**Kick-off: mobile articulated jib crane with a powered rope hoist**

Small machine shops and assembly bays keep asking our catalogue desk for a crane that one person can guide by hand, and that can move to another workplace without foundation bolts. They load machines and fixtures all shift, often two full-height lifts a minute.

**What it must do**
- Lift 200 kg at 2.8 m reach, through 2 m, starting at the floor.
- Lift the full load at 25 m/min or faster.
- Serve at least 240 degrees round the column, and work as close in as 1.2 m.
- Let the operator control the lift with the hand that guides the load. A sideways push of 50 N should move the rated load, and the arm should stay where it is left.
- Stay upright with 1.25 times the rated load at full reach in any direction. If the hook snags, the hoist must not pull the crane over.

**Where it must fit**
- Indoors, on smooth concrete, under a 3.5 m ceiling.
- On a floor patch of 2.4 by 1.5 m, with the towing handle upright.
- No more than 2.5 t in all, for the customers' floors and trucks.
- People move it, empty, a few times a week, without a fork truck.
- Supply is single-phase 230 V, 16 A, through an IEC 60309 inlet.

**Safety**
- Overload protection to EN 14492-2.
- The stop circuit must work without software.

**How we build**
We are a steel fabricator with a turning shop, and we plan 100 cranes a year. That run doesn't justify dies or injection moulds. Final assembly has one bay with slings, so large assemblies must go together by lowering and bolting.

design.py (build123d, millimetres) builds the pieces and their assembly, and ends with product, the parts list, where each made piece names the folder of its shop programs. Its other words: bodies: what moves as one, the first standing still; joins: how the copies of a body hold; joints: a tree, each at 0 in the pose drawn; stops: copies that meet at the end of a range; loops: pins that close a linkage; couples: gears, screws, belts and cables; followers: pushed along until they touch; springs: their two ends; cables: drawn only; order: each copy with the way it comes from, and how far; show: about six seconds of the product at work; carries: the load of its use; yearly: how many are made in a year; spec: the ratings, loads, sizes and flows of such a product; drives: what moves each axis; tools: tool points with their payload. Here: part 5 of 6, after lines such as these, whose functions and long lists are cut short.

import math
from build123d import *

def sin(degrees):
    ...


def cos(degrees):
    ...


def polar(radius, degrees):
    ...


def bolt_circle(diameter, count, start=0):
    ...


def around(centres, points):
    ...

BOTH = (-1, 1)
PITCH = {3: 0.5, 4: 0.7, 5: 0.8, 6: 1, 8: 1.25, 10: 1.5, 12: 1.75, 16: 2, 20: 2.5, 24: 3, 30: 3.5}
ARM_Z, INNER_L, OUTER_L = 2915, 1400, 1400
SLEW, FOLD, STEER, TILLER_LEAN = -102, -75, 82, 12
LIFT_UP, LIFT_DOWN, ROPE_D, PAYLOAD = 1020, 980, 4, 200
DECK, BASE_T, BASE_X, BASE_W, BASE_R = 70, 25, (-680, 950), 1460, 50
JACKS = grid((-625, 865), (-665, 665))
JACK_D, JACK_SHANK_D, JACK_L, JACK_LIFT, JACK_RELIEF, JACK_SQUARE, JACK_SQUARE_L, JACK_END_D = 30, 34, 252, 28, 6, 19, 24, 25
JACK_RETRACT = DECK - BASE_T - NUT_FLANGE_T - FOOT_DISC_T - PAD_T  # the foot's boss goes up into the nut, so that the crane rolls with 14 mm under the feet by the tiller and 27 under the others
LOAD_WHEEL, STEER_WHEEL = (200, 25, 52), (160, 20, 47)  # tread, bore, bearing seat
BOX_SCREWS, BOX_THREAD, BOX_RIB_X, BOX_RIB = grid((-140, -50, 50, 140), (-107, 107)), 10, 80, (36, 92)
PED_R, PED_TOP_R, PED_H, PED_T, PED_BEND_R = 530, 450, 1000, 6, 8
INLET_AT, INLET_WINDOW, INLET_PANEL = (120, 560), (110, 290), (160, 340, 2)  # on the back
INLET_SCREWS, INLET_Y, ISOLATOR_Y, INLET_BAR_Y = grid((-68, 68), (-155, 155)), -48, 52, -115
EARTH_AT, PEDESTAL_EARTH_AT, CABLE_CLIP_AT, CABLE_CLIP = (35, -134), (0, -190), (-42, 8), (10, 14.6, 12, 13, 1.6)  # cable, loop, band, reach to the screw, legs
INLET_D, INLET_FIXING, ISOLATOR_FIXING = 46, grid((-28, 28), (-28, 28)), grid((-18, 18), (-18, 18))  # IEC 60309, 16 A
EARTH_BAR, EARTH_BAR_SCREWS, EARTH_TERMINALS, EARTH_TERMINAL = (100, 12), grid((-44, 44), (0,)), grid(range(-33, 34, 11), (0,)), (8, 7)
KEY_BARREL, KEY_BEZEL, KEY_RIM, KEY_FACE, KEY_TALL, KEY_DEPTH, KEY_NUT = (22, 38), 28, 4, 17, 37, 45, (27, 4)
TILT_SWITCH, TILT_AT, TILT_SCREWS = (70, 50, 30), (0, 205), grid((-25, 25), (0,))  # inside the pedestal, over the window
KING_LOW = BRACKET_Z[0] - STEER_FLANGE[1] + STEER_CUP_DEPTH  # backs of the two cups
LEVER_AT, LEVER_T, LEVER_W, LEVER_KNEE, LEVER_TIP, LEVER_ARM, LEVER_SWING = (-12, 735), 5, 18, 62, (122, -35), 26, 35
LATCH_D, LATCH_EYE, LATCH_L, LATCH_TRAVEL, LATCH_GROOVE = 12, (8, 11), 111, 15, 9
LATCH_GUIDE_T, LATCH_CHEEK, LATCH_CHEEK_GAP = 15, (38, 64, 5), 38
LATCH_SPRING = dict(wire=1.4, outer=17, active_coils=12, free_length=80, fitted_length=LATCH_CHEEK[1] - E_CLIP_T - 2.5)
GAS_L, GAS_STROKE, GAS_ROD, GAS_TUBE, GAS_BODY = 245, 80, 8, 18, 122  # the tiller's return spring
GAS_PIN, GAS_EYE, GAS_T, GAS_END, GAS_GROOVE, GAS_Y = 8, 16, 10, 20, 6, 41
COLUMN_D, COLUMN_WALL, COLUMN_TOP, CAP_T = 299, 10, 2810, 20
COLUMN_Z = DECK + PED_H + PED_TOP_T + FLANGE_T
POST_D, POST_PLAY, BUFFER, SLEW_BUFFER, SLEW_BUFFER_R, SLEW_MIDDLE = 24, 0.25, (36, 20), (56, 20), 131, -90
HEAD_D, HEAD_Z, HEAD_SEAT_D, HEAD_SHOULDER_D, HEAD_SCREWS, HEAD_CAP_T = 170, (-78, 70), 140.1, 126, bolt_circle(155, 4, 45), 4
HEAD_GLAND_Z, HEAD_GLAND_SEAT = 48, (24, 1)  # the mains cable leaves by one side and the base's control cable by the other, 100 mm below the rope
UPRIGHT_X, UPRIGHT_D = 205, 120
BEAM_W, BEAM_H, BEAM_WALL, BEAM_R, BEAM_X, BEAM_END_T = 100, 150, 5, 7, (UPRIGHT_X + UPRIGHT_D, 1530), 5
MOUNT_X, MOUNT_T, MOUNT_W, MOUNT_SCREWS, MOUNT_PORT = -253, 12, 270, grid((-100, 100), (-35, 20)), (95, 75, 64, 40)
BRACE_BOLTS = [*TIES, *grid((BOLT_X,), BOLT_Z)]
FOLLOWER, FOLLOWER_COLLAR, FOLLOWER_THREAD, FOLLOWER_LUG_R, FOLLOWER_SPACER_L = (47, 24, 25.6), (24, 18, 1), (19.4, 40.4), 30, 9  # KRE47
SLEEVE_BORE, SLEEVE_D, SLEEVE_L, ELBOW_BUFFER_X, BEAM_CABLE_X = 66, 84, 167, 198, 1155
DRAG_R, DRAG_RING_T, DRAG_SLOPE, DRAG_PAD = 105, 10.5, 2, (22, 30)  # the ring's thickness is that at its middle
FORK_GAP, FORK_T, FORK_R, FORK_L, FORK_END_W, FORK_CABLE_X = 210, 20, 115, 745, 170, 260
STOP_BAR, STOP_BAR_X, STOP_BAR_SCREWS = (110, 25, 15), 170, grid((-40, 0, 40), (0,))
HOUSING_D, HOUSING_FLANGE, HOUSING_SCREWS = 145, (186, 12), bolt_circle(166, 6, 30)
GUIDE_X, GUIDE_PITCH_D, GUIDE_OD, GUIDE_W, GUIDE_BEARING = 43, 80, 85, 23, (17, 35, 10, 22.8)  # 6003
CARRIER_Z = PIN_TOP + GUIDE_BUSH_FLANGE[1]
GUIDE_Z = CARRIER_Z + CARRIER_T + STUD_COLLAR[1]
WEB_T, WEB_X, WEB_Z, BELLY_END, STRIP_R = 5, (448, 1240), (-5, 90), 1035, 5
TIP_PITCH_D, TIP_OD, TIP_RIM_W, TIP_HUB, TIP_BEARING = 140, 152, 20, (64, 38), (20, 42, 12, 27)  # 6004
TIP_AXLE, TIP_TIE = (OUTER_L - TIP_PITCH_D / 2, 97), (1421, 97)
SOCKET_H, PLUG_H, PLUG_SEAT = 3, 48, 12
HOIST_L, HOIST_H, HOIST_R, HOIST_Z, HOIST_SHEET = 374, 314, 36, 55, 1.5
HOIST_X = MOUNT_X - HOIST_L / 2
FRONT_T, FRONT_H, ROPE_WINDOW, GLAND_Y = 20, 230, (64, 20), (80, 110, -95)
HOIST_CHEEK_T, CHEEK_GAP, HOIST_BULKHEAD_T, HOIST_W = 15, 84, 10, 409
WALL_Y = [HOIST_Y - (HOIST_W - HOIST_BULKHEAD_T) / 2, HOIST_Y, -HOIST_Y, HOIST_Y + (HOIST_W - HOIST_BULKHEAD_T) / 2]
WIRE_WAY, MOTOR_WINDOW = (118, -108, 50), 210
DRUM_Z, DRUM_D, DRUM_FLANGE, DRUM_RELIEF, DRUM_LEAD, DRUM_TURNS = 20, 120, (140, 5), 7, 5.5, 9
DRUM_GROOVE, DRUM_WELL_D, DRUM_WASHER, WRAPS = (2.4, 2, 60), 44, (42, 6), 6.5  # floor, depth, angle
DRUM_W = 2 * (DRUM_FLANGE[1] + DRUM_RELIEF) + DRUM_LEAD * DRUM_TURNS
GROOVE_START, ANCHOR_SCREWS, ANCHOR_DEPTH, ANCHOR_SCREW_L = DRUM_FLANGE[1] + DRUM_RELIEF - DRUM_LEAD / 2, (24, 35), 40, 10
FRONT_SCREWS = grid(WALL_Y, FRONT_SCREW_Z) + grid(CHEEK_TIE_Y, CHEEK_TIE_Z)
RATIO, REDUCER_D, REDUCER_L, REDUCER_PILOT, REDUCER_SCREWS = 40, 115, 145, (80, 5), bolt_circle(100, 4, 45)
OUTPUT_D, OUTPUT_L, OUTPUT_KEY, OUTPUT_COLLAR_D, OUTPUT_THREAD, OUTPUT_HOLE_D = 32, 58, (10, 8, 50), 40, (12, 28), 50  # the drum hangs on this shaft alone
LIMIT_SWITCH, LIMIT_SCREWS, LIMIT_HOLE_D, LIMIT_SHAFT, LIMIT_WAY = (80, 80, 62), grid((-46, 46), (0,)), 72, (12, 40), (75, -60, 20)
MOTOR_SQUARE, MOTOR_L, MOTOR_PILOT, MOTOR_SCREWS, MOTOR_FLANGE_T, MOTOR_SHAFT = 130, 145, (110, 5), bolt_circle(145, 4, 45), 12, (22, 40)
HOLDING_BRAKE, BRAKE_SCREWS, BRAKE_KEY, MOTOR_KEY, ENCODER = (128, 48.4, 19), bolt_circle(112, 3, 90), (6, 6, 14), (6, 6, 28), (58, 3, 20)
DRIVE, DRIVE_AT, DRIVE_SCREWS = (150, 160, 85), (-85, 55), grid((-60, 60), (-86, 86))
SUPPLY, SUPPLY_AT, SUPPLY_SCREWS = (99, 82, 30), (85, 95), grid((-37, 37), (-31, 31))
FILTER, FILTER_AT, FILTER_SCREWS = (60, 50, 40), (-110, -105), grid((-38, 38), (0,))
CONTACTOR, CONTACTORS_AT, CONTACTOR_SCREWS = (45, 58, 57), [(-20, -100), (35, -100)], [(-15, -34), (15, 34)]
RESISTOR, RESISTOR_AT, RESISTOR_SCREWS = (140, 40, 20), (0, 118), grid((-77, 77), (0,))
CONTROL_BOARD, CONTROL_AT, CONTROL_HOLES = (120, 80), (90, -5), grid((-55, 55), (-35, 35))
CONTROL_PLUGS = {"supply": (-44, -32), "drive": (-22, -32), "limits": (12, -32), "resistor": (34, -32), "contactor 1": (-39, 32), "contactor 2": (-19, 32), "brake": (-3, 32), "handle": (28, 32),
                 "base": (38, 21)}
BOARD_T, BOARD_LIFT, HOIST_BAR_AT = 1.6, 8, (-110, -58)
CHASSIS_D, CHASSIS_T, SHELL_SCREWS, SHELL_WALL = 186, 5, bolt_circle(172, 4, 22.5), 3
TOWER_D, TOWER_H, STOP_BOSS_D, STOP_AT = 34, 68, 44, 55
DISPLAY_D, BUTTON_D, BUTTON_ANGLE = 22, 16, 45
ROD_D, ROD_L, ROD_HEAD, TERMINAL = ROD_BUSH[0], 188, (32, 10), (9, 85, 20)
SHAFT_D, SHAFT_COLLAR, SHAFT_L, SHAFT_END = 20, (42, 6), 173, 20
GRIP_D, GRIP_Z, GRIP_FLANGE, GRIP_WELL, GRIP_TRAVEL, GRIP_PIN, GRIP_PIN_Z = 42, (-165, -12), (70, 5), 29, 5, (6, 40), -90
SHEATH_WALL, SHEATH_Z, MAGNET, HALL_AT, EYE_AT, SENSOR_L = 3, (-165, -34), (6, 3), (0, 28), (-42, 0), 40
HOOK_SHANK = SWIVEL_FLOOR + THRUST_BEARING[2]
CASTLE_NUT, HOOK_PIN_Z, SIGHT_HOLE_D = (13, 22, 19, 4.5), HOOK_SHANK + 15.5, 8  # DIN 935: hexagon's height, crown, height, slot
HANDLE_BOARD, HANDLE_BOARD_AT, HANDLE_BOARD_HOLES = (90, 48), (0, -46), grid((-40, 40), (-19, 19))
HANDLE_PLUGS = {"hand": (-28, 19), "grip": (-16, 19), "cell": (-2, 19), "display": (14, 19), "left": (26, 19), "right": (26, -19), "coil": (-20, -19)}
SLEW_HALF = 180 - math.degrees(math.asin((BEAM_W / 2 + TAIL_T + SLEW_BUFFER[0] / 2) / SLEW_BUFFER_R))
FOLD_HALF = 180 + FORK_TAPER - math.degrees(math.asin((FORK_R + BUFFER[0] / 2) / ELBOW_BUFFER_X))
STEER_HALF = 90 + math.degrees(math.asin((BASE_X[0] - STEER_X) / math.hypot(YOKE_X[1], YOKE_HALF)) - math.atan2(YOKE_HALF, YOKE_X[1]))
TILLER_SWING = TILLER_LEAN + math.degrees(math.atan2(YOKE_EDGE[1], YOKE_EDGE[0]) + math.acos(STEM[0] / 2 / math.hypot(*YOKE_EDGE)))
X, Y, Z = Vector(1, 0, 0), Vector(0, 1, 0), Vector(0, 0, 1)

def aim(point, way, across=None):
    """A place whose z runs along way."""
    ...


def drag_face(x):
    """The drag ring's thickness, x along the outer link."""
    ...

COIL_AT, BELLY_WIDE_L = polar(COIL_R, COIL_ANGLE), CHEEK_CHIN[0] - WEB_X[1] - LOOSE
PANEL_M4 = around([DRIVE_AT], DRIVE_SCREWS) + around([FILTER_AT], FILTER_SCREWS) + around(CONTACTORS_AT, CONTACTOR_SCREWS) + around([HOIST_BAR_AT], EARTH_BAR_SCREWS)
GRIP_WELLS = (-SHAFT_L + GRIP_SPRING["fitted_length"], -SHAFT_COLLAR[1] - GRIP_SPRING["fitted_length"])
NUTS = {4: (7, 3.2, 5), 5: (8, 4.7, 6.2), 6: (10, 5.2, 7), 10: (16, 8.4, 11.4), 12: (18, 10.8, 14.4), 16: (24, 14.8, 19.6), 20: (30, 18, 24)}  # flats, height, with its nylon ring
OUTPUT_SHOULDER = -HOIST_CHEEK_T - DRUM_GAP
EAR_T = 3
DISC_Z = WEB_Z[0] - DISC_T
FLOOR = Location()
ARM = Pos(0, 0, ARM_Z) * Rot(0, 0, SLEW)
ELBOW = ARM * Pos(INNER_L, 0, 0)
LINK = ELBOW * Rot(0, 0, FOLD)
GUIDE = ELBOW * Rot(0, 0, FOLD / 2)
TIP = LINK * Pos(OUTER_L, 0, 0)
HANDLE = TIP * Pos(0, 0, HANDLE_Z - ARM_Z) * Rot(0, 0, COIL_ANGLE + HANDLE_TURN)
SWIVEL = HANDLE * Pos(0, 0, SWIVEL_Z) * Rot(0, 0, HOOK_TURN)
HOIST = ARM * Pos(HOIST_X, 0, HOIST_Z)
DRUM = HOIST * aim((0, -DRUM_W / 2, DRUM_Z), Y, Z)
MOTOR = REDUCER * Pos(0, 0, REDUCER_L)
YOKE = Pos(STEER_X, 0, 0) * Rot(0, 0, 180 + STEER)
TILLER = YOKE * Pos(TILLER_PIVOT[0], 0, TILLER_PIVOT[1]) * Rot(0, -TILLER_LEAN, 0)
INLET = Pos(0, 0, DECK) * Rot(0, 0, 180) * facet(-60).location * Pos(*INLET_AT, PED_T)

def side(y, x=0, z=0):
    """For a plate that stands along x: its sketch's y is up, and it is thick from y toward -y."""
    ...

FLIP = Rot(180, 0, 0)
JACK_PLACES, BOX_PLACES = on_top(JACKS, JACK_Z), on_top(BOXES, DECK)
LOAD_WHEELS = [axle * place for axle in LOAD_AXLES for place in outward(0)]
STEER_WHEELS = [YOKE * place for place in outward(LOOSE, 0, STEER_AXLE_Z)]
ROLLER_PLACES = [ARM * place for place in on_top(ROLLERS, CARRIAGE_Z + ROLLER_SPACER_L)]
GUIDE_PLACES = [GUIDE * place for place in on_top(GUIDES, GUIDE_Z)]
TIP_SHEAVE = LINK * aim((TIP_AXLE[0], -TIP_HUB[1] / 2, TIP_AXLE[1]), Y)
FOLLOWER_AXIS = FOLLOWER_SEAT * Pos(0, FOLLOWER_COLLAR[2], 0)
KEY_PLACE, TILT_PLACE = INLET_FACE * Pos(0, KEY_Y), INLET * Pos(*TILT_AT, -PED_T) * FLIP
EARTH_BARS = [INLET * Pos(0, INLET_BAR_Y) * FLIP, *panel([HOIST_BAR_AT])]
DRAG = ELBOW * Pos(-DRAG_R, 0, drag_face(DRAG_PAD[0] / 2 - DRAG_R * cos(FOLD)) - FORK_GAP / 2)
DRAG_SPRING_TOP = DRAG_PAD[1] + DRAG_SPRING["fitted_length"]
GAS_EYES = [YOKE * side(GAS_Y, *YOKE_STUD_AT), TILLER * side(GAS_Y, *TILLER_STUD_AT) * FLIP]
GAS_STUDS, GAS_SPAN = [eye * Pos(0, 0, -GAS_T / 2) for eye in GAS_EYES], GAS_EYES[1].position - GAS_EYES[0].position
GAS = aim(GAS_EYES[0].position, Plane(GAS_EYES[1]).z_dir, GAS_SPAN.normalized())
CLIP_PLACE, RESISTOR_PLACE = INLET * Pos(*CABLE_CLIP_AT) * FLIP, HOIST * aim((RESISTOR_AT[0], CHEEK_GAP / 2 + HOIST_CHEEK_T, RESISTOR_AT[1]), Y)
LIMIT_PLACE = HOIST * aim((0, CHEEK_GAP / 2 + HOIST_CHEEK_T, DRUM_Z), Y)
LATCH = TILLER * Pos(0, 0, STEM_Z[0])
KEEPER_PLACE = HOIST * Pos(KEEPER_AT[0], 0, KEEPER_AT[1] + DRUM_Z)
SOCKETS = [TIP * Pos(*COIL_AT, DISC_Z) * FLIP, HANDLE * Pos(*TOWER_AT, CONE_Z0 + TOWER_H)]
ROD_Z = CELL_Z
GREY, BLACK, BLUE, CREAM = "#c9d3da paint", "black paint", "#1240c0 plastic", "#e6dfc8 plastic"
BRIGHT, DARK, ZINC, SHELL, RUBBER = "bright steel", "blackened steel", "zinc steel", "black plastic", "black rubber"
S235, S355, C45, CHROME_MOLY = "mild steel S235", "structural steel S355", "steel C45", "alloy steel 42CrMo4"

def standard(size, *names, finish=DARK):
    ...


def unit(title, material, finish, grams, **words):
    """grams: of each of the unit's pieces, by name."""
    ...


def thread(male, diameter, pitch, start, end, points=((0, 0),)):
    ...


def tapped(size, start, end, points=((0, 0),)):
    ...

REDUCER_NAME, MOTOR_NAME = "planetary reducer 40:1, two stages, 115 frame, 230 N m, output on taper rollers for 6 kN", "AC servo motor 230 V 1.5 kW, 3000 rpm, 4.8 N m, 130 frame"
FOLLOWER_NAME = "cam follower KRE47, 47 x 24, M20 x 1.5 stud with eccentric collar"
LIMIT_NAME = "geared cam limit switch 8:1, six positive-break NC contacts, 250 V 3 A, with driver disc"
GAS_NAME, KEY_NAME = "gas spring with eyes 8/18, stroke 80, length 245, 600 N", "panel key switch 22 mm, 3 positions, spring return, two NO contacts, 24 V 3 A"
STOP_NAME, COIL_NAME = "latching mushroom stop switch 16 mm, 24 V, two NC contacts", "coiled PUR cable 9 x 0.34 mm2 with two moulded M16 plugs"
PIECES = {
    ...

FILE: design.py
    **standard("ISO4762 M6x20", "Cell cap screw"), **standard("ISO4762 M6x25", "Seal ring screw", "Keeper screw"), **standard("ISO4762 M6x60", "Encoder screw"),
    **standard("ISO4762 M8x25", "Steering screw", "Motor screw"), **standard("ISO4762 M8x30", "Guide keeper screw"), **standard("ISO4762 M8x35", "Cheek screw"),
    **standard("ISO4762 M8x25", "Stop bar screw", finish=ZINC), **standard("ISO4762 M8x30", "Housing screw", finish=ZINC), **standard("ISO4762 M8x40", "Guide cap screw"),
    **standard("ISO4762 M10x30", "Box screw", finish=ZINC), **standard("ISO4017 M10x55", "Slew clamp screw"),
    **standard("ISO4762 M12x30", "Lug screw", "Mount screw", "Drum screw", finish=ZINC), **standard("ISO4762 M12x140", "Brace bolt", "Tip bolt", finish=ZINC),
    **standard("ISO4762 M16x40", "Elbow screw", finish=ZINC), **standard("ISO4762 M20x45", "Flange bolt"),
    **standard("ISO7380 M4x8", "Hatch screw"), **standard("CLINCH M4", "Hatch nut", finish=ZINC),
    **standard("ISO7380 M5x12", "Hood screw", "Clip screw"), **standard("ISO7380 M5x16", "Cover screw", "Disc screw", "Tilt switch screw"), **standard("ISO7380 M6x10", "Panel screw"),
    **standard("ISO7380 M6x16", "Earth stud", "Handwheel screw", "Bracket screw", "Head cap screw"), **standard("ISO7380 M6x60", "Lever screw"),
    **standard("ISO10642 M4x10", "Chassis screw"), **standard("ISO10642 M5x20", "Fairlead screw"), **standard("ISO10642 M6x16", "Jack nut screw"),
    **standard("ISO10642 M6x25", "Drag ring screw"), **standard("ISO10642 M6x35", "Front screw"), **standard("ISO10642 M10x30", "Reducer screw"),
    **standard("ISO4026 M6x10", "Anchor screw"), **standard("ISO4026 M8x20", "Swivel lock screw"), **standard("ISO4026 M10x25", "Drag screw"),
    **standard("ISO4026 M12x45", "Plumbing screw"), **standard("ISO4026 M24x25", "Brake screw"),
    **standard("TAPPING 4.2x16", "Cone screw"), **standard("TAPPING 4.2x25", "Dish screw"),
    **standard("ISO10511 M4", "Inlet nut", "Earth bar nut"), **standard("ISO7040 M5", "Clip nut"), **standard("ISO7040 M6", "Earth nut", "Lever nut"), **standard("ISO7040 M12", "Brace nut"),
    **standard("ISO7040 M12", "Tip nut", finish=ZINC), **standard("ISO7040 M20", "King nut"), **standard("ISO4035 M10", "Terminal nut"), **standard("ISO4032 M20x1.5", "Follower nut"),
    **standard("ISO7089 M8", "Guide cap washer", finish=ZINC), **standard("ISO7089 M12", "Latch washer", "Lug washer", finish=ZINC), **standard("ISO7089 M20", "King washer", "Flange washer", "Follower washer", finish=ZINC),
    **standard("DIN6799 6", "Stud clip"), **standard("DIN6799 9", "Latch clip"), **standard("ISO2338 6x40", "Grip dowel", finish=BRIGHT), **standard("MAGNET 6x3", "Grip magnet", finish="nickel"),
    **standard("ISO2338 6x24", "Driver pin", finish=BRIGHT), **standard("ISO2338 8x30", "Cheek dowel", finish=BRIGHT), **standard("ISO2338 16x26", "Lug dowel", finish=BRIGHT),
    **standard("GLAND M16", "Head gland", "Beam gland", "Fork gland", "Hoist gland", finish=SHELL),
    **standard("BEARING 6205", "Roller bearing outer ring", "Roller bearing inner ring", finish=BRIGHT),
    **standard("BEARING 6003", "Guide bearing outer ring", "Guide bearing inner ring", finish=BRIGHT),
    **standard("BEARING 6004", "Tip bearing outer ring", "Tip bearing inner ring", finish=BRIGHT),
    **unit("spherical roller bearing 22216, 80 x 140 x 33", "bearing steel 100Cr6", BRIGHT, {"Slew bearing outer ring": 750, "Slew bearing inner ring": 1300}),
    **unit("sealed needle roller bearing NA4910-2RS, 50 x 72 x 23", "bearing steel 100Cr6", BRIGHT, {"Elbow bearing outer ring": 165, "Elbow bearing inner ring": 120}),
    **unit("taper roller bearing 30206, 30 x 62 x 17.25", "bearing steel 100Cr6", BRIGHT, {"King bearing cup": 76, "King bearing cone": 154}),
    **unit("single-direction thrust ball bearing 51103, 17 x 30 x 9", "bearing steel 100Cr6", BRIGHT, {"Thrust housing washer": 16, "Thrust shaft washer": 10}),
    **unit(FOLLOWER_NAME, "bearing steel 100Cr6", DARK, {"Follower stud": 230}, threads=thread(True, 20, 1.5, -FOLLOWER_THREAD[0], -FOLLOWER_THREAD[1], [(0, FOLLOWER_COLLAR[2])])),
    **unit(FOLLOWER_NAME, "bearing steel 100Cr6", BRIGHT, {"Follower ring": 170}),
    **unit("needle thrust bearing AXK 85110 with two washers AS 85110, 85 x 110 x 6", "bearing steel 100Cr6", BRIGHT, {"Elbow thrust cage": 92, "Elbow thrust washer": 29}),
    **unit("moulded friction plug 22 x 30, friction 0.4 on steel", "brake lining", "brown plastic", {"Drag pad": 22}),
    **unit("wrapped composite bush 20 x 23 x 15", "steel, bronze and PTFE", "bronze", {"Rod bush": 11}),
    **unit(GAS_NAME, S235, BLACK, {"Gas spring tube": 98}), **unit(GAS_NAME, "steel C35", "chrome", {"Gas spring rod": 68}),
    **unit("castle nut DIN 935 M16, class 8", "steel", DARK, {"Hook nut": 36}, threads=tapped(16, 0, CASTLE_NUT[2])),
    **unit("slotted spring pin ISO 8752 4 x 24, heavy duty, 11.24 kN", "spring steel", DARK, {"Hook pin": 1.411}),
    **unit("rotary shaft seal 100 x 120 x 12, type A, nbr", "rubber NBR", RUBBER, {"Slew seal": 90}),
    **unit("shim ring 20 x 28 x 2, steel, DIN 988", "steel", BRIGHT, {"Yoke shim": 4.7, "Tip shim": 4.7}),
    **unit("shim ring 25 x 35 x 2, steel, DIN 988", "steel", BRIGHT, {"Axle shim": 7.4, "Roller shim": 7.4}),
    **unit("shaft circlip DIN 471 20 x 1.2", "spring steel", DARK, {"Foot circlip": 1.3, "Yoke circlip": 1.3, "Tip circlip": 1.3}),
    **unit("shaft circlip DIN 471 25 x 1.2", "spring steel", DARK, {"Axle circlip": 1.8, "Roller circlip": 1.8}),

    **unit("parallel key DIN6885 A 10 x 8 x 50, steel C45", C45, BRIGHT, {"Drum key": 30}),
    **unit("parallel key DIN6885 A 6 x 6 x 28, steel C45", C45, BRIGHT, {"Motor key": 7.5}),
    **unit("parallel key DIN6885 A 6 x 6 x 14, steel C45", C45, BRIGHT, {"Brake key": 3.6}),
    **unit("polyurethane wheel 200 x 50, bore 25, ball-bearing, cast iron, 850 kg", "cast iron", "dark grey paint", {"Load wheel": 3381, "Load wheel bearings": 299}),
    **unit("polyurethane wheel 160 x 50, bore 20, ball-bearing, cast iron, 650 kg", "cast iron", "dark grey paint", {"Steering wheel": 2282, "Steering wheel bearings": 246}),
    **unit("spoked handwheel 150 with handle, 19 mm square bore", "PA6-GF30", SHELL, {"Handwheel": 330}),
    **unit("tube end plug for tube 60 x 50 x 3", "LDPE", SHELL, {"Stem plug": 16}),
    **unit("buffer sleeve 24 x 36 x 20, 90 Shore A", "rubber NBR", RUBBER, {"Buffer rubber": 14}),
    **unit("buffer sleeve 24 x 56 x 20, 90 Shore A", "rubber NBR", RUBBER, {"Slew buffer": 50}),
    **unit("rubber-lined P-clip for a 10 mm cable, M5", "steel", ZINC, {"Cable clip": 6.5}),
    **unit("cone-head lubricator M6", "steel", ZINC, {"Grease nipple": 3}, threads=thread(True, 6, 1, 0, -5.5)),
    **unit("nylon spacer sleeve 3.2 x 6 x 8", "PA6", "white plastic", {"Board spacer": 0.2}),
    **unit("rubber grip sleeve 42 x 48 x 131", "rubber EPDM", RUBBER, {"Grip sheath": 62}),
    **unit("shank hook with latch, 500 kg, M16, drilled for a pin", "forged alloy steel", DARK, {"Hook": 620}, threads=thread(True, 16, 2, HOOK_SHANK - 0.5, HOOK_SHANK + 23)),
    **unit("rotation-resistant wire rope 4 mm, 19 x 7, galvanised, 11.3 kN", "steel", ZINC, {"Rope wraps": 160}),
    **unit("swaged stud terminal M10 for 4 mm rope", "stainless steel 316", BRIGHT, {"Rope terminal": 50}, threads=thread(True, 10, 1.5, 10, 4 - TERMINAL[2])),
    **unit("panel inlet IEC 60309, 230 V 16 A, 2P+E", "PA6", BLUE, {"Mains inlet": 110}),
    **unit("load-break switch 230 V 20 A, 2 poles, with 16 A fuse", "PA6", SHELL, {"Isolator body": 90}, threads=tapped(4, 0, -12, ISOLATOR_FIXING)),
    **unit("padlockable handle for a load-break switch", "PA6", "red plastic", {"Isolator knob": 25}),
    **unit("earth bar 100 x 12, tinned brass, seven M4 terminals", "brass", "nickel", {"Earth bar": 42}),
    **unit(KEY_NAME, "zinc alloy", "chrome", {"Key switch": 55}, threads=thread(True, KEY_BARREL[0], 1, -INLET_PANEL[2], -KEY_BARREL[1])),
    **unit("panel nut M22 x 1", "brass", "nickel", {"Key switch nut": 8}, threads=thread(False, KEY_BARREL[0], 1, 0, KEY_NUT[1])),
    **unit("two-axis tilt switch 24 V 0.5 W, zeroed in place, relay opens at 0.2 degrees, with four through terminals", "aluminium", "aluminium", {"Tilt switch": 150}, threads=tapped(5, 0, 13, TILT_SCREWS)),
    **unit(REDUCER_NAME, "steel", DARK, {"Reducer case": 5200}, threads=tapped(10, 0, 20, REDUCER_SCREWS) + tapped(8, REDUCER_L, REDUCER_L - 20, MOTOR_SCREWS)),
    **unit(REDUCER_NAME, "steel", BRIGHT, {"Reducer output": 2200}, threads=tapped(OUTPUT_THREAD[0], OUTPUT_SHOULDER - OUTPUT_L, OUTPUT_SHOULDER - OUTPUT_L + OUTPUT_THREAD[1])),
    **unit(REDUCER_NAME, "steel", BRIGHT, {"Reducer input": 900}),
    **unit(MOTOR_NAME, "aluminium, electrical steel and copper", BLACK, {"Motor stator": 5300}, threads=tapped(6, MOTOR_L, MOTOR_L - 14, BRAKE_SCREWS)),
    **unit(MOTOR_NAME, "steel", BRIGHT, {"Motor rotor": 2100}),
    **unit("spring-applied brake 16 N m, 24 V 30 W, bore 19, 128 x 48.4", "steel", DARK, {"Holding brake magnet": 2344, "Holding brake disc": 255}),
    **unit("multi-turn absolute encoder 5 V, 17 bit, bearingless, for a 19 mm shaft", "aluminium", SHELL, {"Encoder": 160}),
    **unit("servo drive 230 V 1.5 kW, 9 A rated, 27 A peak, RS-485, with brake relay, two limit inputs, a slow-speed input and two torque limit inputs", "aluminium", "dark grey plastic", {"Servo drive": 1500}),
    **unit("mains filter 250 V 16 A", "steel", ZINC, {"Mains filter": 210}),
    **unit("mini contactor 230 V 20 A, 3 poles, coil 24 V 3 W, with mirror contact", "PA6", "grey plastic", {"Contactor": 220}),
    **unit("braking resistor 50 ohm 200 W, aluminium-clad, with thermal switch", "aluminium", "aluminium", {"Braking resistor": 280}),
    **unit("enclosed power supply 230 V to 24 V 50 W", "aluminium", "aluminium", {"Power supply": 230}, threads=tapped(3, 0, 5, SUPPLY_SCREWS)),
    **unit(LIMIT_NAME, "PBT-GF30", "yellow plastic", {"Limit switch case": 330, "Limit switch lid": 25}), **unit(LIMIT_NAME, "steel", ZINC, {"Limit switch shaft": 190}),
    **unit("through-hole compression load cell 500 kg, 2 mV/V, 20.5 x 44 x 16", "alloy steel", "nickel", {"Load cell": 120}),
    **unit("linear Hall sensor 5 V, M12 x 1", "brass", "nickel", {"Grip sensor": 22}, threads=thread(True, 12, 1, 0, SENSOR_L)),
    **unit("diffuse photoelectric sensor 24 V, M12 x 1", "brass", "nickel", {"Hand sensor": 22}, threads=thread(True, 12, 1, 0, SENSOR_L)),
    **unit("panel nut M12 x 1", "brass", "nickel", {"Sensor nut": 4}, threads=thread(False, 12, 1, 0, 4)),
    **unit("panel nut M16 x 1", "brass", "nickel", {"Panel nut": 2.5}, threads=thread(False, BUTTON_D, 1, 0, 2.5)),
    **unit("panel nut M22 x 1", "PA6", SHELL, {"Display nut": 1}, threads=thread(False, DISPLAY_D, 1, 0, 2.5)),
    **unit("round panel display 5 V 0.3 W, 22 mm, serial", "PC", SHELL, {"Display": 18}, threads=thread(True, DISPLAY_D, 1, 0, -10)),
    **unit("panel push button 16 mm, 24 V, 1 NO", "stainless steel", DARK, {"Mode button": 14}, threads=thread(True, BUTTON_D, 1, 0, -10)),
    **unit(STOP_NAME, "PA6", "yellow plastic", {"Stop switch": 14}, threads=thread(True, BUTTON_D, 1, 0, -10)), **unit(STOP_NAME, "PA6", "red plastic", {"Stop mushroom": 8}),
    **unit("panel socket M16, 9 poles, keyed, 60 V 3 A", "brass", "nickel", {"Coil socket": 16}, threads=thread(True, 16, 1, 0, -10) + thread(True, 16, 0.75, SOCKET_H, SOCKET_H + 9)),
    **unit(COIL_NAME, "TPU", SHELL, {"Coil plug": 22}, threads=thread(False, 16, 0.75, 0, 9)),
    **unit(COIL_NAME, "TPU", RUBBER, {"Coiled cable": 780}, flexible=True),
}

COUNTS = {name: count for count, names in {
    2: ("Handwheel", "Handwheel screw", "Box foot", "Wheel hood", "Load axle", "Bracket cheek", "King bearing cup", "King bearing cone", "Yoke cheek", "Yoke pin", "Steering wheel",
        "Steering wheel bearings", "Head lug", "Tail plate", "Brace plate", "Carriage web", "Roller", "Roller pin", "Roller circlip", "Roller shim", "Tip shim", "Chassis screw", "Limit switch screw",
        "Elbow housing", "Elbow bearing outer ring", "Elbow bearing inner ring", "Guide stud", "Guide sheave", "Roller sleeve", "Guide cap screw", "Fork plate", "Web",
        "Tip cheek", "Tip bearing outer ring", "Tip bearing inner ring", "Tip circlip", "Fairlead screw", "Coil socket", "Coil plug", "Head gland", "Hoist hood", "Hood screw",
        "Hoist cover", "Anchor screw", "Keeper screw", "Contactor", "Resistor screw", "Sensor nut", "Mode button", "Grip spring", "Lever spacer", "Guide cap washer", "Latch guide", "Latch cheek", "Beam gland",
        "Earth stud", "Earth nut", "Earth bar", "Earth bar screw", "Earth bar nut", "Tilt switch screw", "Stud clip", "Drag ring screw", "Stop bar", "Cheek tie", "Hoist hatch", "Rod bush", "Buffer rubber"),
    3: ("Disc screw", "Encoder screw", "Hoist gland"),
    4: ("Panel screw", "Inlet screw", "Inlet nut", "Isolator screw", "Jack nut", "Jack screw", "Jack foot", "Jack pad", "Foot circlip", "Box end", "Load wheel", "Load wheel bearings", "Axle spacer",
        "Axle shim", "Yoke shim", "Slew clamp screw", "Lug dowel", "Lug washer", "Cheek dowel", "Hatch nut", "Hatch screw", "Cell cap screw",
        "Axle circlip", "Bracket screw", "Steering screw", "Yoke circlip", "Pin spacer", "Seal ring screw", "Head cap screw", "Lug screw", "Roller bearing outer ring", "Roller bearing inner ring",
        "Roller spacer", "Guide bearing outer ring", "Guide bearing inner ring", "Mount screw", "Reducer screw", "Motor screw", "Supply screw", "Dish screw", "Cone screw", "Panel nut", "Swivel screw"),
    6: ("Pedestal rib", "Ballast slab", "Column gusset", "Flange washer", "Flange bolt", "Plumbing screw", "Guide washer"),
    8: ("Jack nut screw", "Box rib", "Cheek screw", "Cover screw", "Board spacer", "Board screw"),
}.items() for name in names} | {
    "Tie": len(BRACE_BOLTS) + 1, "Brace bolt": len(BRACE_BOLTS), "Brace nut": len(BRACE_BOLTS), "Unit screw": len(PANEL_M4), "Housing screw": 2 * len(HOUSING_SCREWS), "Box screw": 2 * len(BOX_SCREWS),
    "Front screw": len(FRONT_SCREWS), "Stop bar screw": 2 * len(STOP_BAR_SCREWS),
}


def every(*names):
    return [f"{name}-{k + 1}" for name in names for k in range(COUNTS.get(name, 1))]


def only(numbers, *names):
    return [f"{name}-{k}" for name in names for k in numbers]


def share(part, *names):
    """The first or the second half of the copies."""
    return [copy for name in names for copy in every(name)[(part - 1) * COUNTS[name] // 2:part * COUNTS[name] // 2]]


def at(place, x=0, y=0, z=0):
    return [round(value, 3) for value in (place * Pos(x, y, z)).position]


def way(place, direction=Z):
    return [round(value, 6) for value in (place * Pos(direction)).position - place.position]


ONE_TWO, FOUR = (1, 2), (1, 2, 3, 4)

# ======== What moves as one

BODIES = {
    "frame": every("Base plate"),
    "arm": every("Head housing", "Head lug", "Tail plate", "Hoist mount", "Slew bearing outer ring", "Seal ring", "Slew seal", "Seal ring screw", "Head cap", "Head cap screw", "Head gland", "Grease nipple",
                 "Brace plate", "Brace bolt", "Brace nut", "Lug dowel", "Lug washer", "Lug screw", "Upright", "Upright cap", "Carriage ring", "Carriage top", "Carriage web", "Roller bearing inner ring", "Roller spacer", "Roller sleeve", "Roller pin", "Roller shim", "Roller circlip",
                 "Follower stud", "Follower spacer", "Follower washer", "Follower nut", "Brake barrel", "Brake pad", "Brake spring", "Brake screw", "Beam", "Beam end", "Beam gland", "Elbow sleeve", "Elbow bearing outer ring",
                 "Elbow thrust cage", "Drag barrel", "Drag spring", "Drag plunger", "Drag screw", "Cheek tie", "Cheek screw", "Cheek dowel", "Hoist hatch", "Hatch nut", "Hatch screw", "Limit switch lid",
                 "Elbow post", "Hoist front", "Mount screw", "Front screw", "Hoist gland", "Motor bulkhead", "Gear cheek", "Bearing cheek", "Electrics bulkhead",
                 "Hoist hood", "Hood screw", "Hoist cover", "Cover screw", "Reducer case", "Reducer screw", "Motor stator", "Motor screw", "Holding brake magnet", "Encoder", "Encoder screw",
                 "Limit switch case", "Limit switch screw", "Keeper pin", "Keeper screw", "Servo drive", "Mains filter", "Contactor", "Unit screw", "Braking resistor", "Resistor screw", "Power supply", "Supply screw", "Control board")
    + every("Tie")[:-1] + every("Buffer rubber") + share(1, "Board spacer", "Board screw") + share(2, "Earth bar"),
    "drag pad": every("Drag pad"),
    "link": every("Fork plate", "Web", "Spine strip", "Belly strip", "Link bulkhead", "Tip cheek", "Fork gland", "Elbow housing", "Housing screw", "Elbow bearing inner ring", "Elbow spacer", "Elbow pin",
                  "Elbow washer", "Elbow screw", "Elbow thrust washer", "Drag ring", "Drag ring screw", "Stop bar", "Stop bar screw",
                  "Guide bush", "Guide keeper screw", "Tip bearing inner ring",
                  "Tip sleeve", "Tip pin", "Tip shim", "Tip circlip", "Tip bolt", "Tip nut", "Coil disc", "Disc screw", "Fairlead", "Fairlead screw", "Coiled cable")
    + every("Tie")[-1:] + share(2, "Pin spacer") + share(1, "Coil socket", "Coil plug"),
    "guide": every("Guide carrier", "Guide stud", "Guide bearing inner ring", "Guide washer", "Guide cap", "Guide cap washer", "Guide cap screw"),
    **{f"guide sheave {k}": share(k, "Guide sheave", "Guide bearing outer ring") for k in ONE_TWO},
    **{f"roller {k}": share(k, "Roller", "Roller bearing outer ring") for k in ONE_TWO},
    "follower": every("Follower ring"),
    "tip sheave": every("Tip sheave", "Tip bearing outer ring"),
    "drum": every("Drum", "Rope wraps", "Anchor screw", "Drum key", "Reducer output", "Drum washer", "Drum screw", "Driver pin", "Limit switch shaft"),
    "rotor": every("Motor rotor", "Reducer input", "Motor key", "Brake key", "Holding brake disc"),
    "keeper": every("Keeper roller"),
    "handle": every("Handle chassis", "Chassis screw", "Handle board", "Load cell", "Cell cup", "Cell cap", "Cell cap screw", "Rod bush", "Load shaft", "Anchor rod", "Rope terminal", "Terminal nut",
                    "Grip sensor", "Hand sensor", "Sensor nut", "Handle band", "Handle dish",
                    "Handle cone", "Dish screw", "Cone screw", "Display", "Display nut", "Mode button", "Stop switch", "Stop mushroom", "Panel nut", "Grip dowel", "Grip spring", "Swivel cup", "Swivel cap",
                    "Swivel screw", "Swivel lock screw", "Thrust housing washer") + share(2, "Board spacer", "Board screw", "Coil socket", "Coil plug"),
    "grip": every("Grip", "Grip sheath", "Grip magnet"),
    "hook": every("Hook", "Hook nut", "Hook pin", "Thrust shaft washer"),
    "yoke": every("King pin", "King bearing cone", "King washer", "King nut", "Yoke cheek", "Yoke top", "Yoke floor", "Yoke nose", "Yoke pin", "Yoke shim", "Yoke circlip", "Steering wheel bearings", "Yoke stud")
    + share(1, "Pin spacer", "Stud clip"),
    "tiller": every("Tiller stem", "Tiller loop", "Loop strut", "Stem plug", "Latch guide", "Latch cheek", "Latch spring", "Lever spacer", "Lever screw", "Lever nut", "Tiller stud") + share(2, "Stud clip"),
    "gas tube": every("Gas spring tube"),
    "gas rod": every("Gas spring rod"),
    "lever": every("Latch lever"),
    "latch": every("Latch bolt", "Latch washer", "Latch clip"),
    **{f"steering wheel {k}": only([k], "Steering wheel") for k in ONE_TWO},
    **{f"load wheel {k}": only([k], "Load wheel") for k in FOUR},
    **{f"jack {k}": only([k], "Jack screw", "Jack foot", "Jack pad", "Foot circlip") + (only([(k + 1) // 2], "Handwheel", "Handwheel screw") if JACKS[k - 1][1] < 0 else []) for k in FOUR},
}


def join(how, first, second):
    return [[a, b, how] for a in first for b in second]


def join_pairs(how, first, second):
    return [[a, b, how] for a, b in zip(first, second)]


# The welds are MAG: fillets, and butt or plug welds where two pieces lie flush. Machine screws without a lock nut go in with threadlocker.
JOINS = [
    *join("weld", every("Pedestal rib", "Pedestal half", "Pedestal inlet half"), every("Base plate", "Pedestal top")), *join("weld", every("Pedestal half"), every("Pedestal inlet half")),
    *join("rests", every("Ballast slab"), every("Base plate")),
    *join("weld", every("Bracket cheek"), every("Base plate", "Pedestal inlet half", "Bracket floor", "Bracket nose")),
    *[pair for k in ONE_TWO for pair in join("weld", share(k, "Box foot", "Box end", "Box rib"), share(k, "Wheel hood")) + join("weld", share(k, "Box rib"), share(k, "Box foot"))],
    *join("weld", every("Yoke cheek"), every("Yoke top", "Yoke floor", "Yoke nose")), *join("weld", every("King pin"), every("Yoke top")),
    *join("weld", every("Tiller stem"), every("Tiller loop", "Loop strut") + ["Latch guide-1"]), *join("weld", every("Loop strut"), every("Tiller loop")), *join("weld", every("Latch cheek"), every("Latch guide")),
    *join("weld", every("Column tube"), every("Column flange", "Column gusset", "Roller track", "Column cap")), *join("weld", every("Column gusset"), every("Column flange")),
    *join("weld", every("Spigot", "Slew post"), every("Column cap")),
    *join("weld", every("Head housing"), every("Head lug", "Tail plate")), *join("weld", every("Tail plate"), every("Hoist mount")),
    *join("weld", every("Carriage web"), every("Carriage ring", "Carriage top")), *join("weld", every("Upright"), every("Carriage top", "Upright cap", "Beam")),
    *join("weld", every("Brake barrel"), every("Carriage ring")), *join("weld", every("Beam"), every("Beam end", "Elbow sleeve", "Elbow post", "Drag barrel")),
    ["Yoke stud-1", "Yoke cheek-2", "weld"], *join("weld", every("Tiller stud"), ["Tiller stem-1", "Latch guide-1"]),
    *join("weld", every("Web"), every("Fork plate", "Spine strip", "Belly strip", "Link bulkhead")), *join_pairs("weld", every("Tip cheek"), every("Web")), *join("weld", every("Tip cheek"), every("Belly strip")),
    *join_pairs("glue", every("Jack pad"), every("Jack foot")), *join("glue", every("Grip"), every("Grip magnet", "Grip sheath")),
    *join("glue", every("Slew buffer"), every("Slew post")), *join("glue", every("Buffer rubber"), every("Elbow post")),
    *join("press", every("King bearing cup"), every("Steering head")), *join("press", every("Stem plug"), every("Tiller stem")),
    *join("press", every("Slew seal"), every("Seal ring")), *join("press", every("Elbow bearing outer ring"), every("Elbow sleeve")),
    *join("press", every("Guide bush"), every("Elbow pin")), *join("press", every("Guide stud"), every("Guide carrier")),
    *[pair for k in ONE_TWO for wheel, ring in (("Roller", "Roller bearing outer ring"), ("Guide sheave", "Guide bearing outer ring")) for pair in join("press", share(k, ring), share(k, wheel))],
    *join("press", every("Tip bearing outer ring"), every("Tip sheave")), *join("press", every("Driver pin"), every("Drum")),
    *join("press", every("Grip dowel"), every("Load shaft")), *join("press", every("Hook pin"), every("Hook")),
    *join_pairs("press", every("Lug dowel"), 2 * every("Head lug")), *join_pairs("press", every("Lug dowel"), 2 * every("Brace plate")),
    *join_pairs("press", every("Cheek dowel"), 2 * every("Gear cheek", "Bearing cheek")), *join("press", every("Rod bush"), every("Cell cap")),
    *[pair for k in ONE_TWO for pin, seat in (("Cheek dowel", "Cheek tie"), ("Hatch nut", "Hoist hood")) for pair in join("press", share(k, pin), share(k, seat))],
    *join("press", every("Slew bearing inner ring"), every("Spigot")), *join("press", every("King bearing cone"), every("King pin")),
    *join_pairs("snap", every("Foot circlip", "Roller circlip"), every("Jack screw", "Roller pin")), *join("snap", every("Tip circlip"), every("Tip pin")),
    *[pair for k in ONE_TWO for clip, pin in (("Axle circlip", "Load axle"), ("Yoke circlip", "Yoke pin")) for pair in join("snap", share(k, clip), share(k, pin))],
    *join("linked", every("Rope wraps"), every("Drum")),
]

# ======== Axes

ROPE_PER_DEGREE = math.pi * DRUM_D / 360
SLEW_RANGE = [SLEW_MIDDLE - SLEW + side * SLEW_HALF for side in BOTH]
FOLD_RANGE = [-FOLD + side * FOLD_HALF for side in BOTH]
STEER_RANGE = [-STEER + side * STEER_HALF for side in BOTH]
JACK_RANGE = [travel * 360 / PITCH[JACK_D] for travel in (-JACK_LIFT, JACK_RETRACT)]
DRAG_RANGE = [drag_face(-DRAG_R * cos(fold)) - drag_face(-DRAG_R * cos(FOLD)) for fold in (0, FOLD_HALF)]
LEVER = TILLER * aim((0, *LEVER_AT), X)


def joint(name, on, moves, place, kind="hinge", **words):
    return {"name": name, "type": kind, "on": on, "moves": moves, "at": at(place), "axis": way(place), **words}


# Elbow: the link and its load turn on the thrust bearing. The rope pulls the link straight: at 200 kg with 3 N m at 2.5 m of reach, 12 at 2.2 m and 51 at the stop.
#   The sloping ring raises the pad's force from 150 to 1080 N with the fold, and its drag from 6 N m through 15 and 23 to 45; guide bush and bearings add up to 14.
JOINTS = [
    joint("slew", "frame", "arm", ARM, range=SLEW_RANGE, holds_by=["Brake pad-1", "Roller track-1"]),
    joint("elbow", "arm", "link", ELBOW, range=FOLD_RANGE, holds_by=["Drag pad-1", "Drag ring-1"]),
    joint("drag pad", "arm", "drag pad", DRAG, "slide", range=DRAG_RANGE),
    joint("drum", "arm", "drum", DRUM, range=[-LIFT_UP / ROPE_PER_DEGREE, LIFT_DOWN / ROPE_PER_DEGREE]),
    joint("rotor", "arm", "rotor", DRUM),
    joint("lift", "link", "handle", TIP * Pos(0, 0, TIP_AXLE[1]) * FLIP, "cord", range=[-LIFT_UP, LIFT_DOWN]),
    joint("swivel", "handle", "hook", SWIVEL),
    joint("grip", "handle", "grip", HANDLE, "slide", range=[-GRIP_TRAVEL, GRIP_TRAVEL]),
    joint("guide", "link", "guide", GUIDE * Pos(0, 0, CARRIER_Z), holds_by="load"),
    *[joint(f"guide sheave {k}", "guide", f"guide sheave {k}", GUIDE_PLACES[k - 1]) for k in ONE_TWO],
    *[joint(f"roller {k}", "arm", f"roller {k}", ROLLER_PLACES[k - 1]) for k in ONE_TWO],
    joint("follower", "arm", "follower", FOLLOWER_AXIS),
    joint("tip sheave", "link", "tip sheave", TIP_SHEAVE),
    joint("keeper", "arm", "keeper", KEEPER_PLACE * side(0)),
    joint("steering", "frame", "yoke", YOKE * Pos(0, 0, KING_LOW), range=STEER_RANGE, holds_by="hand"),
    joint("tiller", "yoke", "tiller", TILLER * aim((0, 0, 0), Y), range=[0, TILLER_SWING], after={"lever": LEVER_SWING}, holds_by=["Latch bolt-1", "Yoke floor-1"]),
    joint("lever", "tiller", "lever", LEVER, range=[0, LEVER_SWING], holds_by="hand"),
    joint("latch", "tiller", "latch", LATCH, "slide", range=[0, LATCH_TRAVEL]),
    joint("gas tube", "yoke", "gas tube", GAS),
    joint("gas rod", "gas tube", "gas rod", GAS * aim((GAS_END + GAS_BODY, 0, 0), X), "slide", range=[GAS_L - GAS_STROKE - GAS_SPAN.length, GAS_L - GAS_SPAN.length]),
    *[joint(f"steering wheel {k}", "yoke", f"steering wheel {k}", STEER_WHEELS[k - 1]) for k in ONE_TWO],
    *[joint(f"load wheel {k}", "frame", f"load wheel {k}", LOAD_WHEELS[k - 1]) for k in FOUR],
    *[joint(f"jack {k}", "frame", f"jack {k}", JACK_PLACES[k - 1], "screw", pitch=PITCH[JACK_D], range=JACK_RANGE) for k in FOUR],
]

# The gas spring (600 N out, 750 N in) raises the tiller with 34 N m against 26 N m of weight where it lies lowest, and pushes it into the latch, damped, with 13 N m.
LOOPS = [{"between": ["gas rod", "tiller"], "at": at(GAS_EYES[1]), "axis": way(GAS_EYES[1])}]
FOLLOWERS = [{"joint": "drag pad", "between": ["Drag pad-1", "Drag ring-1"], "toward": -1}]


def stop(name, value, first, second):
    return {"joint": name, "at": value, "between": [first, second]}


STOPS = [
    stop("slew", SLEW_RANGE[0], "Tail plate-2", "Slew buffer-1"), stop("slew", SLEW_RANGE[1], "Tail plate-1", "Slew buffer-1"),
    *[stop("elbow", end, "Fork plate-2", "Buffer rubber-2") for end in FOLD_RANGE],
    stop("steering", STEER_RANGE[0], "Yoke cheek-1", "Base plate-1"), stop("steering", STEER_RANGE[1], "Yoke cheek-2", "Base plate-1"),
    *[stop("tiller", end, "Tiller stem-1", "Yoke top-1") for end in (0, TILLER_SWING)],
    stop("latch", 0, "Latch clip-1", "Latch guide-2"), stop("latch", LATCH_TRAVEL, "Latch bolt-1", "Yoke pin-2"), stop("lever", LEVER_SWING, "Latch lever-1", "Tiller stem-1"),
    *[stop("grip", side * GRIP_TRAVEL, "Grip-1", "Grip dowel-1") for side in BOTH],
    *[stop(f"jack {k}", end, f"{piece}-{k}", f"Jack nut-{k}") for k in FOUR for end, piece in zip(JACK_RANGE, ("Jack screw", "Jack foot"))],
]

COUPLES = [
    {"follows": "rotor", "drive": "drum", "ratio": RATIO, "between": ["Reducer input-1", "Reducer output-1"], "unit": True},
    {"follows": "lift", "drive": "drum", "ratio": ROPE_PER_DEGREE, "drum": "Drum-1"},
    {"follows": "latch", "drive": "lever", "ratio": LATCH_TRAVEL / LEVER_SWING, "cable": True},  # the wire's travel follows the sine of the lever's angle
]

SPRINGS = [
    {"copy": "Grip spring-1", "from": ["grip", at(HANDLE, z=GRIP_WELLS[1])], "to": ["handle", at(HANDLE, z=-SHAFT_COLLAR[1])]},
    {"copy": "Grip spring-2", "from": ["handle", at(HANDLE, z=-SHAFT_L)], "to": ["grip", at(HANDLE, z=GRIP_WELLS[0])]},
    {"copy": "Latch spring-1", "from": ["latch", at(LATCH, z=-LATCH_GUIDE_T - LATCH_SPRING["fitted_length"])], "to": ["tiller", at(LATCH, z=-LATCH_GUIDE_T)]},
    {"copy": "Drag spring-1", "from": ["drag pad", at(DRAG, z=DRAG_PAD[1])], "to": ["arm", at(DRAG, z=DRAG_SPRING_TOP)]},
    {"copy": "Coiled cable-1", "from": ["handle", at(SOCKETS[1], z=SOCKET_H + PLUG_H - PLUG_SEAT)], "to": ["link", at(SOCKETS[0], z=SOCKET_H + PLUG_H - PLUG_SEAT)]},
]

# ======== Rope and wiring

def via(body, place, *stations):
    """stations: a point and the way that the cable runs there, in place's coordinates."""
    return [[body, at(place, *point), way(place, Vector(direction).normalized())] for point, direction in stations]


def cable(diameter, finish, *parts):
    return {"d": diameter, "finish": finish, "through": [station for part in parts for station in part]}


ROPE_Z, ROPE_Y, BISECTOR = GUIDE_Z + GUIDE_W / 2, GROOVE_START + WRAPS * DRUM_LEAD - DRUM_W / 2, -FOLD / 2
ROPE_TOUCH = (GUIDE_X * sin(BISECTOR), GUIDE_PITCH_D / 2 - GUIDE_X * cos(BISECTOR))
ROPE_RISE = Vector(INNER_L - HOIST_X, 0, ROPE_Z - HOIST_Z - DRUM_Z - DRUM_D / 2)
ROPE_FALL = Vector(TIP_AXLE[0], -ROPE_TOUCH[1], TIP_AXLE[1] + TIP_PITCH_D / 2 - ROPE_Z)
ROPE = cable(
    ROPE_D, ZINC, via("arm", HOIST, ((0, ROPE_Y, DRUM_Z + DRUM_D / 2), ROPE_RISE)), via("arm", ELBOW, ((-ROPE_TOUCH[0], ROPE_TOUCH[1], ROPE_Z), ROPE_RISE)),
    via("guide", GUIDE, ((0, GUIDE_PITCH_D / 2 - GUIDE_X, ROPE_Z), X)), via("link", LINK, ((*ROPE_TOUCH, ROPE_Z), ROPE_FALL)),
    via("link", LINK * Pos(TIP_AXLE[0], 0, TIP_AXLE[1]), *[((TIP_PITCH_D / 2 * sin(a), 0, TIP_PITCH_D / 2 * cos(a)), (cos(a), 0, -sin(a))) for a in (0, 30, 60, 90)]),
    via("handle", HANDLE, ((0, 0, ROD_Z + ROD_L + TERMINAL[1]), -Z)))

PULL_X, PULL_Y = STEER_WHEEL[1] / 2 + 5, LEVER_AT[0] + LEVER_ARM
PULL_WIRE = cable(1.5, ZINC, via("lever", TILLER, ((LEVER_T / 2, PULL_Y, LEVER_AT[1]), X)),
                  via("tiller", TILLER, ((PULL_X, PULL_Y, LEVER_AT[1] - 25), -Z), ((PULL_X + 2, 0, 20), -Z)),
                  via("latch", LATCH, ((LATCH_EYE[0] / 2, 0, LATCH_EYE[1] / 2), -X)))

PANEL_Y, PALE, EARTH = WALL_Y[3] + HOIST_BULKHEAD_T / 2, "light grey plastic", "green plastic"
MOTOR_Y = -CHEEK_GAP / 2 - HOIST_CHEEK_T - REDUCER_L
BRAKE_WAY, ENCODER_WAY, BOND_WAY, MOTOR_WAY, MAINS_WAY, BASE_WAY, RESISTOR_WAY, SIGNAL_WAY = around([WIRE_WAY[:2]], bolt_circle(32, 8, 45))


def terminal(centre, size, x=0, z=0):
    return Vector(centre[0] + x, PANEL_Y + size[2], centre[1] + z)


def plug(name):
    x, y = CONTROL_PLUGS[name]
    return terminal(CONTROL_AT, (0, 0, BOARD_LIFT + BOARD_T), x, -y)


def earth(k):
    """A terminal of the hoist's earth bar."""
    return terminal(HOIST_BAR_AT, (0, 0, EARTH_TERMINAL[1]), EARTH_TERMINALS[k][0])


def inlet_earth(k):
    return via("frame", EARTH_BARS[0], ((*EARTH_TERMINALS[k], EARTH_TERMINAL[1]), Z))


def through(way_at, y=PANEL_Y):
    return Vector(way_at[0], y, way_at[1])


def bridge(start, end, high, bend=40):
    """A lead that arches over the units, from one point of the panel to another."""
    run = Vector(end.X - start.X, 0, end.Z - start.Z)
    reach, top = min(run.length / 2, bend), PANEL_Y + high
    shoulders = [start + run.normalized() * along for along in sorted({reach, run.length - reach})]
    return via("arm", HOIST, (start, Y), *[((point.X, top, point.Z), run) for point in shoulders], (end, -Y))


def handle_plug(name):
    x, y = HANDLE_PLUGS[name]
    return via("handle", HANDLE, ((HANDLE_BOARD_AT[0] + x, HANDLE_BOARD_AT[1] + y, CHASSIS_T + BOARD_LIFT + BOARD_T), -Z))


def to_motor_side(way_at):
    return via("arm", HOIST, (through(way_at, WALL_Y[0] - 15), -Y))


def gland(k):
    """In through the mount's port and a gland."""
    return via("arm", ARM, *[((MOUNT_X + x, GLAND_Y[k], MOUNT_PORT[1]), -X) for x in (35, -FRONT_T - 5)])


def backward(stations):
    return [[body, point, [-value for value in direction]] for body, point, direction in stations[::-1]]


def up_the_column(beside):
    return [((*polar(beside, SLEW + 90), z), Z) for z in (DECK + PED_H - 80, COLUMN_Z + 100, COLUMN_TOP - 100)]


MAINS_SIDE, BASE_SIDE = 4, -6  # the two cables hang side by side in the spigot
INLET_BACK, ISOLATOR_BACK, GLAND_Z = -28, -32, MOUNT_PORT[1] - HOIST_Z
MAINS_RUN = [
    *via("frame", INLET, ((-22, 15, -92), (-0.4, -1, 0)), ((CABLE_CLIP_AT[0], -42, -50), Z)),
    *via("frame", CLIP_PLACE, *[((0, -end * CABLE_CLIP[2] / 2, CABLE_CLIP[1] / 2), -Y) for end in BOTH], ((0, -70, 40), (0, -1, 1.2))),
    *via("frame", FLOOR, ((*polar(170, 145), DECK + 760), (*polar(-1, 145), 0.5)), *up_the_column(MAINS_SIDE)),
    *via("arm", ARM, ((0, MAINS_SIDE, HEAD_GLAND_Z - 38), Z), ((0, 42, HEAD_GLAND_Z), Y), ((0, HEAD_D / 2 + 25, HEAD_GLAND_Z), Y), ((-42, HEAD_D / 2 + 67, HEAD_GLAND_Z), -X), ((-125, 112, 52), (-1, -0.8, 0.25))), *gland(0),
    *via("arm", HOIST, ((MAINS_WAY[0] + 6, GLAND_Y[0], GLAND_Z - 45), -Z), (through(MAINS_WAY, 122), Y)),
]

# 230 V, 9.5 A at full lift, fused at 16 A: inlet, isolator, 3 x 1.5 mm2 up the column, through the slew bearing and the head's side, filter. From there
#   - through both contactors in series to the servo drive (9 A, 27 A peak), which feeds the motor by 4 x 1.5 mm2 and its braking resistor;
#   - to the power supply.
# Earth, 1.5 mm2, one conductor a terminal, both bars on bare metal: the inlet's bar takes the inlet, the studs of panel and pedestal, and the core up the column;
#   the hoist's bar takes that core, the filter, the drive, the power supply, the resistor and the motor, which earths reducer and drum.
# 24 V 2.1 A: power supply, control board. Its outputs: holding brake (1.25 A), two contactor coils (0.13 A each), handle (0.15 A), tilt switch (0.02 A).
# 5 V: the drive feeds and reads the encoder; each board has its own regulator.
# The pale signal cable and the coil carry 24 V, 0 V, RS-485, and the stop button's two channels; 7 x 0.34 mm2 go down the column to tilt switch and key. These circuits need no processor:
#   - contactor 1's coil is fed through stop channel 1, the upper final limit and the resistor's thermal switch; contactor 2's through channel 2 and the lower final limit;
#   - the brake's coil is fed through the third pole of each contactor and the drive's brake relay, so it closes on any stop, drive fault or silence on the bus;
#   - a slow-down cam 120 mm before each working limit holds the drive to 100 mm/s, which it reaches in 75 mm when lowering the rated load;
#   - the two working limits go to the drive's limit inputs, and stop it in 5 mm. The final ones lie 30 mm beyond them; from full speed the brake stops in 50 mm more,
#     in which the coil settles round the handle's cone. The rope's terminal then still hangs 70 mm under the fairlead;
#   - the key, held to the left or right, bridges the upper or the lower final limit while the hoist creeps back. That end's working limit stays open, and the stop button works;
#   - the tilt switch lies in series with the upper working limit: out of level, or on its wheels, the crane only lowers;
#   - two fixed dividers on the control board set the drive's torque limits for lifting and for braking.
# The processor can only switch coils off. It reads the contactors' mirror contacts, and doesn't start while one is welded.
# The handle board reads load cell, grip sensor, hand sensor and two buttons, and drives the display. There is no fan.
CABLES = [
    ROPE, PULL_WIRE,
    cable(8, RUBBER, via("frame", INLET, ((0, INLET_Y, INLET_BACK), -Z), ((0, -5, -75), Y), ((0, ISOLATOR_Y - 10, ISOLATOR_BACK), Z))),
    cable(3, EARTH, via("frame", INLET, ((0, INLET_Y - 12, INLET_BACK), -Z), ((0, INLET_BAR_Y + 28, -52), -Y)), backward(inlet_earth(3))),
    cable(3, EARTH, inlet_earth(1), via("frame", INLET, ((-11, INLET_BAR_Y - 38, -90), (0.3, -1, 0)), ((*PEDESTAL_EARTH_AT, -PED_T - NUTS[6][2]), Z))),
    cable(3, EARTH, inlet_earth(4), via("frame", INLET, ((23, INLET_BAR_Y - 10, -26), (1, -0.8, 0)), ((*EARTH_AT, -NUTS[6][2]), Z))),
    cable(10, RUBBER, via("frame", INLET, ((0, ISOLATOR_Y + 10, ISOLATOR_BACK), -Z)), MAINS_RUN, bridge(through(MAINS_WAY), terminal(FILTER_AT, FILTER, -15), 125)),
    cable(3, EARTH, inlet_earth(6), via("frame", INLET, ((40, -70, -45), Y), ((40, 20, -48), Y), ((20, 45, -70), (-1, 0.2, -0.8))), MAINS_RUN, bridge(through(MAINS_WAY), earth(0), 128)),  # its earth core
    cable(3, EARTH, bridge(earth(1), terminal(FILTER_AT, FILTER, -22, 6), 62)),
    cable(3, EARTH, bridge(earth(2), terminal(DRIVE_AT, DRIVE, -50, -15), 118, 18)),
    cable(3, EARTH, bridge(earth(3), terminal(SUPPLY_AT, SUPPLY, 42, 24) - Y * 15, 132, 18)),
    cable(3, EARTH, bridge(earth(5), through(BOND_WAY), 108), to_motor_side(BOND_WAY),
          via("arm", HOIST, ((BOND_WAY[0], MOTOR_Y - MOTOR_L + 56, -40), Z), ((60, MOTOR_Y - MOTOR_L + 56, DRUM_Z + 74), -X), ((18, MOTOR_Y - MOTOR_L + 56, DRUM_Z + 74), -X))),
    cable(5, RUBBER, via("frame", KEY_PLACE, ((0, 0, -KEY_DEPTH), -Z), ((5, 46, -KEY_DEPTH - 35), Y)), via("frame", TILT_PLACE, ((10, 0, TILT_SWITCH[2]), -Z))),
    cable(6, RUBBER, via("frame", TILT_PLACE, ((-10, 0, TILT_SWITCH[2]), Z)), via("frame", FLOOR, ((*polar(170, 140), DECK + 790), (*polar(-1, 140), 0.5)), *up_the_column(BASE_SIDE)),
          via("arm", ARM, ((0, BASE_SIDE, HEAD_GLAND_Z - 36), Z), ((0, -42, HEAD_GLAND_Z), -Y), ((0, -HEAD_D / 2 - 25, HEAD_GLAND_Z), -Y), ((-30, -HEAD_D / 2 - 55, HEAD_GLAND_Z), -X)), gland(2),
          via("arm", HOIST, ((BASE_WAY[0] + 10, GLAND_Y[2], GLAND_Z - 40), -Z), ((BASE_WAY[0], GLAND_Y[2], BASE_WAY[1] + 30), -Z), (through(BASE_WAY, GLAND_Y[2] + 30), Y)),
          bridge(through(BASE_WAY), plug("base"), 70)),
    cable(6, RUBBER, bridge(terminal(FILTER_AT, FILTER, 15), terminal(CONTACTORS_AT[0], CONTACTOR, -10), 88)),
    cable(6, RUBBER, bridge(terminal(CONTACTORS_AT[0], CONTACTOR, 8), terminal(CONTACTORS_AT[1], CONTACTOR, -2), 82)),
    cable(6, RUBBER, bridge(terminal(CONTACTORS_AT[1], CONTACTOR, 12), terminal(DRIVE_AT, DRIVE, -30, -15), 115)),
    cable(5, RUBBER, bridge(terminal(FILTER_AT, FILTER, 4), terminal(SUPPLY_AT, SUPPLY, 42, 15) - Y * 15, 145)),
    cable(4, "red plastic", bridge(terminal(SUPPLY_AT, SUPPLY, 42, -15) - Y * 15, plug("supply"), 60)),
    *[cable(5, "blue plastic", bridge(plug(f"contactor {k}"), terminal(CONTACTORS_AT[k - 1], CONTACTOR, 0, 7), 90)) for k in ONE_TWO],  # coil, third pole and mirror contact
    cable(6, PALE, bridge(plug("drive"), terminal(DRIVE_AT, DRIVE, 50, 15), 120)),  # bus, brake relay, working limits, slow speed and torque limits
    cable(6, PALE, bridge(plug("limits"), through((LIMIT_WAY[0] - 3, LIMIT_WAY[1])), 62), via("arm", HOIST, (through((LIMIT_WAY[0] - 3, LIMIT_WAY[1]), 125), -Y)),
          via("arm", LIMIT_PLACE, ((LIMIT_WAY[0] - 3, 50, 40), -Y), ((LIMIT_SWITCH[0] / 2, 20, 40), -X))),
    cable(3, "white plastic", bridge(plug("resistor"), through((LIMIT_WAY[0] + 4, LIMIT_WAY[1])), 50),  # its thermal switch
          via("arm", HOIST, (through((LIMIT_WAY[0] + 4, LIMIT_WAY[1]), 142), -Y), ((72, 128, -35), (-0.4, 0, 1)), ((32, 126, 70), Z)), via("arm", RESISTOR_PLACE, ((30, 0, RESISTOR[2]), -Z))),
    cable(9, "orange plastic", bridge(terminal(DRIVE_AT, DRIVE, 10, -15), through(MOTOR_WAY), 135), to_motor_side(MOTOR_WAY),
          via("arm", HOIST, ((MOTOR_WAY[0], MOTOR_Y - MOTOR_L + 45, -40), Z), ((60, MOTOR_Y - MOTOR_L + 45, DRUM_Z + 74), -X), ((18, MOTOR_Y - MOTOR_L + 45, DRUM_Z + 74), -X))),
    cable(6, "dark grey plastic", bridge(terminal(DRIVE_AT, DRIVE, 30, 15), through(ENCODER_WAY), 122), to_motor_side(ENCODER_WAY),
          via("arm", MOTOR, ((-45, -110, MOTOR_L + 45), (1, 0.4, 0.8)), ((0, -ENCODER[0] / 2, MOTOR_L + HOLDING_BRAKE[1] + 12), Y))),
    cable(4, RUBBER, bridge(plug("brake"), through(BRAKE_WAY), 50), to_motor_side(BRAKE_WAY),
          via("arm", MOTOR, ((-40, -122, MOTOR_L + 5), (1, 0.4, 0.8)), ((0, -HOLDING_BRAKE[0] / 2, MOTOR_L + 28), Y))),
    cable(6, "white plastic", bridge(terminal(DRIVE_AT, DRIVE, 40, -15), through(RESISTOR_WAY), 150),
          via("arm", HOIST, (through(RESISTOR_WAY, 135), -Y), ((102, 108, -65), (-0.4, 0, 1)), ((56, 110, 80), Z)), via("arm", RESISTOR_PLACE, ((50, 0, RESISTOR[2]), -Z))),
    cable(3, EARTH, bridge(earth(4), through(WIRE_WAY[:2]), 140),
          via("arm", HOIST, (through(WIRE_WAY[:2], 135), -Y), ((98, 96, -55), (-0.3, 0, 1)), ((84, 96, 85), Z)), via("arm", RESISTOR_PLACE, ((*RESISTOR_SCREWS[1], EAR_T + 4), -Z))),
    cable(7, PALE, bridge(plug("handle"), through(SIGNAL_WAY), 55), via("arm", HOIST, (through(SIGNAL_WAY, 138), -Y), ((SIGNAL_WAY[0] - 10, GLAND_Y[1], GLAND_Z - 35), Z)), backward(gland(1)),
          via("arm", ARM, ((0, 112, 84), X), ((90, 94, 100), (1, -0.55, 0.1)), ((124, 52, 100), (0.35, -1, -0.2)), ((134, 18, 55), (0.15, -0.35, -1)), ((UPRIGHT_X - 27, 0, 0), X),
              ((BEAM_CABLE_X - 60, 0, 0), X), ((BEAM_CABLE_X, 0, -BEAM_H / 2 + 10), -Z), ((BEAM_CABLE_X, 0, -BEAM_H / 2 - 50), -Z)),
          via("guide", GUIDE, ((0, 0, -250), X)),  # the loop under the elbow, with slack for the straight arm
          via("link", LINK, ((FORK_CABLE_X, 0, -FORK_GAP / 2 - FORK_T - 10), Z), ((FORK_CABLE_X, 0, -FORK_GAP / 2 + 26), Z), ((FORK_CABLE_X + 28, 0, -FORK_GAP / 2 + 54), X),
              ((WEB_X[0] - 62, 0, -FORK_GAP / 2 + 5), X), ((WEB_X[0] - 26, 0, -FORK_GAP / 2 + 41), Z), ((WEB_X[0] - 26, 0, 10), Z), ((WEB_X[0] + 9, 0, 45), X),
              ((OUTER_L + COIL_AT[0] - 45, COIL_AT[1], 40), X), ((OUTER_L + COIL_AT[0], COIL_AT[1], DISC_Z + 4), -Z))),
    cable(5, RUBBER, via("handle", SOCKETS[1], ((0, 0, -4), -Z), ((0, 0, -TOWER_H - 10), -Z)), handle_plug("coil")),
